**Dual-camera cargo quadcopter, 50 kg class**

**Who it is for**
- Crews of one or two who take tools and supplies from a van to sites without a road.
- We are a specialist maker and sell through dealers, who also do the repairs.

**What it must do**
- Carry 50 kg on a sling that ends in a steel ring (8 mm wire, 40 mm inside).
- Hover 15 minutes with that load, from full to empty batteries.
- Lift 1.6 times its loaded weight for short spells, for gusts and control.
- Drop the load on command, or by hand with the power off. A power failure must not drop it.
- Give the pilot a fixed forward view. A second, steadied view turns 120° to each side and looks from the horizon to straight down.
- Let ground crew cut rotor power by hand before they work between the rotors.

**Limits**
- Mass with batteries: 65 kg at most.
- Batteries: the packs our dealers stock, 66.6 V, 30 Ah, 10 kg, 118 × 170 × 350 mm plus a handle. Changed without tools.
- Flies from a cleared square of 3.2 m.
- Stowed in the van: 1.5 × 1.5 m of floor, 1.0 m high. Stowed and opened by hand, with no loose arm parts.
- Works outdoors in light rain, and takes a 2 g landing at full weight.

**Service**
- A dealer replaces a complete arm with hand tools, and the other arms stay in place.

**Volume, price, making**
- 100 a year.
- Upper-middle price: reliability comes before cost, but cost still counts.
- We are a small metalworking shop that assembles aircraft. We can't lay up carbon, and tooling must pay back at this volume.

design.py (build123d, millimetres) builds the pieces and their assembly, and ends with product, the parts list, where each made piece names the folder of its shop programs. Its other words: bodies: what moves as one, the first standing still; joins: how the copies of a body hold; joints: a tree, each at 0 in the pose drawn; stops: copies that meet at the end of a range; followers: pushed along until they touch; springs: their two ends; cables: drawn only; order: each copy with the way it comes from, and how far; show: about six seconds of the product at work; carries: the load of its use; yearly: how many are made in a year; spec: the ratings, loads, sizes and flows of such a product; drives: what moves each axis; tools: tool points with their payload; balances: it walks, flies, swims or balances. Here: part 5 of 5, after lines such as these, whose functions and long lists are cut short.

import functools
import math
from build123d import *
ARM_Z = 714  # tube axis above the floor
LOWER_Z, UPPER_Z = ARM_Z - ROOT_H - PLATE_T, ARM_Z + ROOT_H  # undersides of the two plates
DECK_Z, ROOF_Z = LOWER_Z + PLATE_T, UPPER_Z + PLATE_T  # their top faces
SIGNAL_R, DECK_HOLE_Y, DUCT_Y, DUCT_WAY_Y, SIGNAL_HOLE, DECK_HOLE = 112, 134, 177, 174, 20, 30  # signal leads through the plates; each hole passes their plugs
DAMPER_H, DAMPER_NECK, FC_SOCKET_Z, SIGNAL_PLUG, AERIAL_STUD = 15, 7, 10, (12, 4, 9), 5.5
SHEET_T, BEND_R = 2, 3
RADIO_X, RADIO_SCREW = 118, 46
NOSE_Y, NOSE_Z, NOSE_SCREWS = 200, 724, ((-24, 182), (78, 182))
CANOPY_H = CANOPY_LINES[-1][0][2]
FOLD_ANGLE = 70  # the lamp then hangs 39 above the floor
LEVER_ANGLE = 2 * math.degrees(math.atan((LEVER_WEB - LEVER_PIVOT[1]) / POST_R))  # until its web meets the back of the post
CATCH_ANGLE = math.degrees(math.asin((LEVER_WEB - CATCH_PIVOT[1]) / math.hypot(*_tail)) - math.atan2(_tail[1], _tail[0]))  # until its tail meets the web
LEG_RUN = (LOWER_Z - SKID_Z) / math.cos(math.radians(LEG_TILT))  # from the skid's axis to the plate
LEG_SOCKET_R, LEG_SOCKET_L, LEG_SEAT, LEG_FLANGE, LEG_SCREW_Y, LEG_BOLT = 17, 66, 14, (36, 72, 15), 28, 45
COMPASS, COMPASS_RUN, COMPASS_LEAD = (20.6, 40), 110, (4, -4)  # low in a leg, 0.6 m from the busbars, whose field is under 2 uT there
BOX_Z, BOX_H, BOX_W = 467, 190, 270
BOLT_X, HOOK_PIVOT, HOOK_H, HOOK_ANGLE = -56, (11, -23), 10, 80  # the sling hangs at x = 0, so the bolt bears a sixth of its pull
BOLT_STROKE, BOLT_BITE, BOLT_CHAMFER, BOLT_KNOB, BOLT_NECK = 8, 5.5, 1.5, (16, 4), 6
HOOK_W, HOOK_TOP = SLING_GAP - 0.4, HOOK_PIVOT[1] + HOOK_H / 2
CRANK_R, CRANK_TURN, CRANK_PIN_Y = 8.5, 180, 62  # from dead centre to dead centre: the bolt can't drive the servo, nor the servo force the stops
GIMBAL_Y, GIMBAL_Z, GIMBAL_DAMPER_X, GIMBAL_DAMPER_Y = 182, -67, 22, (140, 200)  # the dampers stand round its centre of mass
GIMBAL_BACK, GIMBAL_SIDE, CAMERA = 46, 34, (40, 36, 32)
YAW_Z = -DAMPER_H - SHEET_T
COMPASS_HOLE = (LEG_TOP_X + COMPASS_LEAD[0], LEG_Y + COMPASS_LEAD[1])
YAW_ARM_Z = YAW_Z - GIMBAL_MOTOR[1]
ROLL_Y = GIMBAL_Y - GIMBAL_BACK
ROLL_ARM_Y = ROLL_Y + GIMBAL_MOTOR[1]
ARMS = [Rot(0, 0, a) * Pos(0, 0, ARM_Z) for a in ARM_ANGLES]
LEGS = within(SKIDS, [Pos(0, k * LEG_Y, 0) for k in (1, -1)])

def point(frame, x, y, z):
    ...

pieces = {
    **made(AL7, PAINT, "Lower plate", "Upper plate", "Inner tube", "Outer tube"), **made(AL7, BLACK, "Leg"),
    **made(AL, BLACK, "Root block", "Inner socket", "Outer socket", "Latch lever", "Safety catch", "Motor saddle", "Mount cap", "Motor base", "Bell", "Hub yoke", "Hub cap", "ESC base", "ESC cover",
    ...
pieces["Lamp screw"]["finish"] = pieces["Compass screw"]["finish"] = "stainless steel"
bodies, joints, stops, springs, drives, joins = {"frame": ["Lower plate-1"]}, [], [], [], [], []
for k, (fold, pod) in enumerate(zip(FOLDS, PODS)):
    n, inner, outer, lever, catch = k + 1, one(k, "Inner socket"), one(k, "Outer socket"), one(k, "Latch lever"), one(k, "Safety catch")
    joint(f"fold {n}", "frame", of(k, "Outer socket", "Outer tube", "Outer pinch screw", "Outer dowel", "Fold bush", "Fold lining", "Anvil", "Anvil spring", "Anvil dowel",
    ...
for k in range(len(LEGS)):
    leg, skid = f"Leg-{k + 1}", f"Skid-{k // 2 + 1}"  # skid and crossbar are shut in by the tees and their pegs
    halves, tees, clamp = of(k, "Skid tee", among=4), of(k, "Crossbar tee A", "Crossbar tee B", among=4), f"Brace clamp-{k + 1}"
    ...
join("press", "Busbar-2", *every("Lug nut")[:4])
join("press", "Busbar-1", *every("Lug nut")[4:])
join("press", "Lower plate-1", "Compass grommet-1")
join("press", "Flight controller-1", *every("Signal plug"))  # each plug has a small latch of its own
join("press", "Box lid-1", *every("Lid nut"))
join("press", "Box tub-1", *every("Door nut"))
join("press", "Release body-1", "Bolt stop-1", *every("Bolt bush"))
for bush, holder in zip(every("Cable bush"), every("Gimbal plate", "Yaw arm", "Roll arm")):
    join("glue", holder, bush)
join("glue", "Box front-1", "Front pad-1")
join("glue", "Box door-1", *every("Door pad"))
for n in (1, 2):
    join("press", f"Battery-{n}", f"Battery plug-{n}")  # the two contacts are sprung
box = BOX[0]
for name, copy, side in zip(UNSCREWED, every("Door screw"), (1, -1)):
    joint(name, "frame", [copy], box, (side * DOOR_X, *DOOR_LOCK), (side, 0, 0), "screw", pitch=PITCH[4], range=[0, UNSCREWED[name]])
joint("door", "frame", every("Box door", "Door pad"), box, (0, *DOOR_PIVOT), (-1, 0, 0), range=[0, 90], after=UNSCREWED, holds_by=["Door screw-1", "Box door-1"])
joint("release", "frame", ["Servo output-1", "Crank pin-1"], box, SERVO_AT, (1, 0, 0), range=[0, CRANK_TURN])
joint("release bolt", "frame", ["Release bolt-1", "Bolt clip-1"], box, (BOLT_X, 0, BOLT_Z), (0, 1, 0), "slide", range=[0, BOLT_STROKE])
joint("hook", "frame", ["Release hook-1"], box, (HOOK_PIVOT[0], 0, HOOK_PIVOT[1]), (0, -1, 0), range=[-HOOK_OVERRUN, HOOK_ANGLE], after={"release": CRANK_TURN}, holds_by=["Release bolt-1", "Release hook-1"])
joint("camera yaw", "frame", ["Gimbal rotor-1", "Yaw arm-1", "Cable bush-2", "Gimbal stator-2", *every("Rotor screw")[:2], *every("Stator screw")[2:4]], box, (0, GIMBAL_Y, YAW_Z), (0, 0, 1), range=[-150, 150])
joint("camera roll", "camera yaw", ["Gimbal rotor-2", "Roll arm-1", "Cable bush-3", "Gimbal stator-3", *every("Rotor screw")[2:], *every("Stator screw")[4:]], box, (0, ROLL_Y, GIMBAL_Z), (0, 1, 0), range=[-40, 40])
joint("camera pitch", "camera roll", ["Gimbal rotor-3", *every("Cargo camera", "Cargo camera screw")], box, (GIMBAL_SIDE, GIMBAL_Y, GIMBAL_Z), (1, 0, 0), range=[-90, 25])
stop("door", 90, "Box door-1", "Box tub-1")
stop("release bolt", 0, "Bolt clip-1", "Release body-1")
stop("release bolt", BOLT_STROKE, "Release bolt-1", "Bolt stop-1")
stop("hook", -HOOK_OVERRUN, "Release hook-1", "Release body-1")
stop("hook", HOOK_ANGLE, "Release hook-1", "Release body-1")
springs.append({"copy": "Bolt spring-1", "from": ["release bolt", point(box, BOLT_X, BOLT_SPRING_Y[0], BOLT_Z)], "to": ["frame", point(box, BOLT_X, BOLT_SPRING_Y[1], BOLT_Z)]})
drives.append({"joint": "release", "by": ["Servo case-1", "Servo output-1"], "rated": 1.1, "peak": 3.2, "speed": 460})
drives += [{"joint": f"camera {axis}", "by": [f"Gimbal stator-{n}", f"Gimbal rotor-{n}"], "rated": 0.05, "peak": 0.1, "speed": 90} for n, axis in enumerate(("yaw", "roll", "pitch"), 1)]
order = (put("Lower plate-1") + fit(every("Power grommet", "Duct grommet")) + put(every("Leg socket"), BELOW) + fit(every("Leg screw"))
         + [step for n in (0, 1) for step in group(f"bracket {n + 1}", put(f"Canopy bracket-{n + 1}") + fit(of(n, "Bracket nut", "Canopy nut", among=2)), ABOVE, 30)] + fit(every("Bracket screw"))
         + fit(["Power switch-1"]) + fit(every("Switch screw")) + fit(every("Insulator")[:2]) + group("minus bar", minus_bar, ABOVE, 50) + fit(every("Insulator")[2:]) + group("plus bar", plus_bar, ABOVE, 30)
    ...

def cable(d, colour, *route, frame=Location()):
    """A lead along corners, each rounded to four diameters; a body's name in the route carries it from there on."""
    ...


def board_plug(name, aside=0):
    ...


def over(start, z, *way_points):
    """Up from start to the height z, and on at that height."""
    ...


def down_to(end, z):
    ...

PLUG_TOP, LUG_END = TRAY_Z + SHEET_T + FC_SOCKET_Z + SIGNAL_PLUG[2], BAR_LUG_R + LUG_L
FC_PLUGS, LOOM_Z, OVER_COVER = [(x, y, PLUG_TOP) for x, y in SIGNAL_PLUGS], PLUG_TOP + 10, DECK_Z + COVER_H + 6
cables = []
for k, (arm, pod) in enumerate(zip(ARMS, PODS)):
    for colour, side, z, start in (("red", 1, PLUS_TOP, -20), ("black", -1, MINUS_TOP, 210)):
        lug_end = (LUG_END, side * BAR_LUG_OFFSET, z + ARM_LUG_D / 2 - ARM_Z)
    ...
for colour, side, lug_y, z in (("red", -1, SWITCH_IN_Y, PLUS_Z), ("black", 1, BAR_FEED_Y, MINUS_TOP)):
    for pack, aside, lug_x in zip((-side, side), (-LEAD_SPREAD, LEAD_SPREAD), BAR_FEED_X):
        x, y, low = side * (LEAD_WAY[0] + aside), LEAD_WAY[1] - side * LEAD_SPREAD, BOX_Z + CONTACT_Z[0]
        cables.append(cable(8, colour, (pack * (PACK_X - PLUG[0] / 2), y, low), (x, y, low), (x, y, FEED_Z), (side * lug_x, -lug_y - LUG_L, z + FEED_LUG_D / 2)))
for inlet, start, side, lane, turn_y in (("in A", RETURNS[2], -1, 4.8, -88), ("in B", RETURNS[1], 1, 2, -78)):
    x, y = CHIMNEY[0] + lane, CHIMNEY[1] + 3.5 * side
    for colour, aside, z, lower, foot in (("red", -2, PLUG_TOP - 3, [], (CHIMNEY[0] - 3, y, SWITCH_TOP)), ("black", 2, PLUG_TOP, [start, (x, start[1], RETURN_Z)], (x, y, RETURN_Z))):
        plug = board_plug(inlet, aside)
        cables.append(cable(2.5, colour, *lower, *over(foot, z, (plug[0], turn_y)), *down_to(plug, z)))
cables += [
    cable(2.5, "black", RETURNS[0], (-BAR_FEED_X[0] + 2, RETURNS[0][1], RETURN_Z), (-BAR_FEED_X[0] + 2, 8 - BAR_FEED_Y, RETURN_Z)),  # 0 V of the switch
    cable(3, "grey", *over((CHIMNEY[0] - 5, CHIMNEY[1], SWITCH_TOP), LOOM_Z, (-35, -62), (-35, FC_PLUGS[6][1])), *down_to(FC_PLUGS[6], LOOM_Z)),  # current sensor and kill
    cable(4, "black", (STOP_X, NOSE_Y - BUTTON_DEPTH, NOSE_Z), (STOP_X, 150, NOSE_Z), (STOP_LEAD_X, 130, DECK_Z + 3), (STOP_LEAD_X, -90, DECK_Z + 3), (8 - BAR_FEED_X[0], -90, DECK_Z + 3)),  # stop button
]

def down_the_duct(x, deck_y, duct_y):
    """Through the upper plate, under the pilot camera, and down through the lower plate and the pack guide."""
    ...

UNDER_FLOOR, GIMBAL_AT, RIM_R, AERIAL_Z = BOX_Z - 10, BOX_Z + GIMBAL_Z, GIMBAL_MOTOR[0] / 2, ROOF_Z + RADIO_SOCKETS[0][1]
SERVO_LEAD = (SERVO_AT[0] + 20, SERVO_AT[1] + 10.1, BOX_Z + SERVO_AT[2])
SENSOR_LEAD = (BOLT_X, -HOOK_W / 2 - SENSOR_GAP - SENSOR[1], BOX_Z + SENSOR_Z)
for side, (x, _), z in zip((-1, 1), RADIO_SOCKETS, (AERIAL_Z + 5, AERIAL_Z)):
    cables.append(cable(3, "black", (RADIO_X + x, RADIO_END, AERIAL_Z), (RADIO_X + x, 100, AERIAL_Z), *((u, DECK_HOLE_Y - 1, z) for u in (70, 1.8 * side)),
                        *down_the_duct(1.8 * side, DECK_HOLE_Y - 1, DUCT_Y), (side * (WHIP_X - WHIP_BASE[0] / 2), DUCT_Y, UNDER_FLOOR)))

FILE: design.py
cables += [
    cable(3, "grey", *over(board_plug("controller A"), LOOM_Z, (-50, FC_PLUGS[5][1])), *down_to(FC_PLUGS[5], LOOM_Z)),
    cable(3, "grey", *over(board_plug("controller B"), LOOM_Z, (-40, FC_PLUGS[9][1])), *down_to(FC_PLUGS[9], LOOM_Z)),
    cable(3, "grey", *over(FC_PLUGS[7], LOOM_Z, (70, -20)), (70, -20, ROOF_Z + 10), (RADIO_X - 26, -20, ROOF_Z + 10)),
    cable(3, "grey", *over(FC_PLUGS[8], LOOM_Z + 5, (60, 14)), (110, 14, PLUG_TOP), (110, -8, PLUG_TOP), (60, 0, LOOM_Z + 4), (0, 0, LOOM_Z + 4),
          (0, 0, LOWER_Z + CANOPY_H - AERIAL_STUD)),  # four cores, 5 V and CAN; its loop lets the canopy be lifted off
    cable(3, "grey", *(point(LEGS[0], *p) for p in ((6, 0, COMPASS_RUN + COMPASS[1] / 2), (6, 0, LEG_RUN - LEG_BOLT + 10))), (*COMPASS_HOLE, LOWER_Z - 12), (*COMPASS_HOLE, OVER_COVER - 20),
          *(point(ARMS[0], x, y, OVER_COVER - ARM_Z) for x, y in ((150, -50), (120, -48), (SIGNAL_R, -4.5))), point(ARMS[0], SIGNAL_R, -4.5, LOOM_Z - ARM_Z), *down_to(FC_PLUGS[4], LOOM_Z)),  # compass
    cable(3, "black", *over(board_plug("radio"), PLUG_TOP + 3, (-50, -51), (45, -51)), (65, -32, ROOF_Z + 10), (RADIO_X - 26, -32, ROOF_Z + 10)),
    cable(3, "black", *over(board_plug("pilot camera"), PLUG_TOP + 1, (0, DECK_HOLE_Y + 9)), (0, DECK_HOLE_Y + 9, NOSE_Z), (0, NOSE_Y - SHEET_T - 20, NOSE_Z)),
    cable(3, "black", *over(board_plug("servo"), PLUG_TOP - 9, (1.8, DECK_HOLE_Y - 7)), *down_the_duct(1.8, DECK_HOLE_Y - 7, DUCT_Y - 6), (1.8, 125, UNDER_FLOOR),
          (SERVO_LEAD[0], SERVO_LEAD[1] + 25, SERVO_LEAD[2]), SERVO_LEAD),
    cable(3, "grey", *over(FC_PLUGS[10], LOOM_Z + 4, (-26, -26), (-26, 70), (-2.5, DECK_HOLE_Y - 7)), *down_the_duct(-2.5, DECK_HOLE_Y - 7, DUCT_Y - 6), (-2.5, 120, UNDER_FLOOR),
          *((BOLT_X - 28, y, UNDER_FLOOR) for y in (120, SENSOR_LEAD[1] - 20)), (BOLT_X, SENSOR_LEAD[1] - 20, SENSOR_LEAD[2]), SENSOR_LEAD),  # hook sensor
    cable(3, "black", *over(board_plug("gimbal"), PLUG_TOP - 4, (0, DECK_HOLE_Y + 4)), *down_the_duct(0, DECK_HOLE_Y + 4, GIMBAL_Y)[:2], (0, GIMBAL_Y, BOX_Z + YAW_Z - 3)),
    cable(2, "black", (0, GIMBAL_Y, BOX_Z + YAW_Z - 3), "camera yaw", (0, GIMBAL_Y, BOX_Z + YAW_ARM_Z - 8), (0, ROLL_Y + 3, BOX_Z + YAW_ARM_Z - 8), (0, ROLL_Y + 3, GIMBAL_AT + RIM_R)),
    cable(2, "black", "camera yaw", (0, ROLL_Y + 3, GIMBAL_AT), "camera roll", (0, ROLL_ARM_Y + 6.5, GIMBAL_AT), (GIMBAL_SIDE - 3, ROLL_ARM_Y + 6.5, GIMBAL_AT), (GIMBAL_SIDE - 3, GIMBAL_Y - RIM_R, GIMBAL_AT)),
    cable(2, "black", "camera roll", (GIMBAL_SIDE - 3, GIMBAL_Y, GIMBAL_AT), "camera pitch", (CAMERA[0] / 2, GIMBAL_Y, GIMBAL_AT)),
]


def all_arms(**moves):
    return {f"{name} {k + 1}{end}": value for name, value in moves.items() for k in range(len(ARMS)) for end in ("ab" if name == "blade" else [""])}


product = {
    "name": "Folding dual-camera cargo quadcopter, 50 kg class",
    "yearly": 100,
    "pieces": pieces, "bodies": bodies, "joins": joins, "joints": joints, "stops": stops, "springs": springs, "drives": drives, "order": order, "cables": cables,
    "followers": [{"joint": "release bolt", "between": ["Release bolt-1", "Crank pin-1"], "toward": -1}],
    "tools": [{"on": "Release hook-1", "at": point(box, 0, 0, HOOK_TOP), "payload_kg": 50}],
    "carries": [{"on": ["Release hook-1"], "newtons": 490}],
    "balances": True,
    "show": [
        {"move": all_arms(catch=CATCH_ANGLE), "seconds": 0.2}, {"move": all_arms(latch=LEVER_ANGLE), "seconds": 0.4},
        {"move": all_arms(fold=FOLD_ANGLE), "seconds": 0.9}, {"move": all_arms(fold=0), "seconds": 0.9},
        {"move": all_arms(latch=0), "seconds": 0.4}, {"move": all_arms(catch=0), "seconds": 0.2},
        {"move": all_arms(blade=90), "light": True, "seconds": 0.7},
        {"move": {**all_arms(rotor=1080), "camera yaw": 80, "camera roll": 20, "camera pitch": -80}, "seconds": 1.6, "steady": True},
        {"move": {**all_arms(rotor=1800), "camera yaw": 0, "camera roll": 0, "release": CRANK_TURN}, "seconds": 1, "steady": True},
        {"move": {**all_arms(rotor=2160), "hook": HOOK_ANGLE}, "seconds": 0.4, "steady": True},
    ],
    "spec": {"grams": 54500, "volts": 66.6, "watts": 15600, "run_hours": 0.25,
             "work": [{"drive": "release", "by": "motor", "out": "release bolt", "travel": BOLT_STROKE, "newtons": 60, "rated": 1100}]},  # 50 kg press the hook on the bolt with 80 N; dry, hook and bushes hold it with 60
}
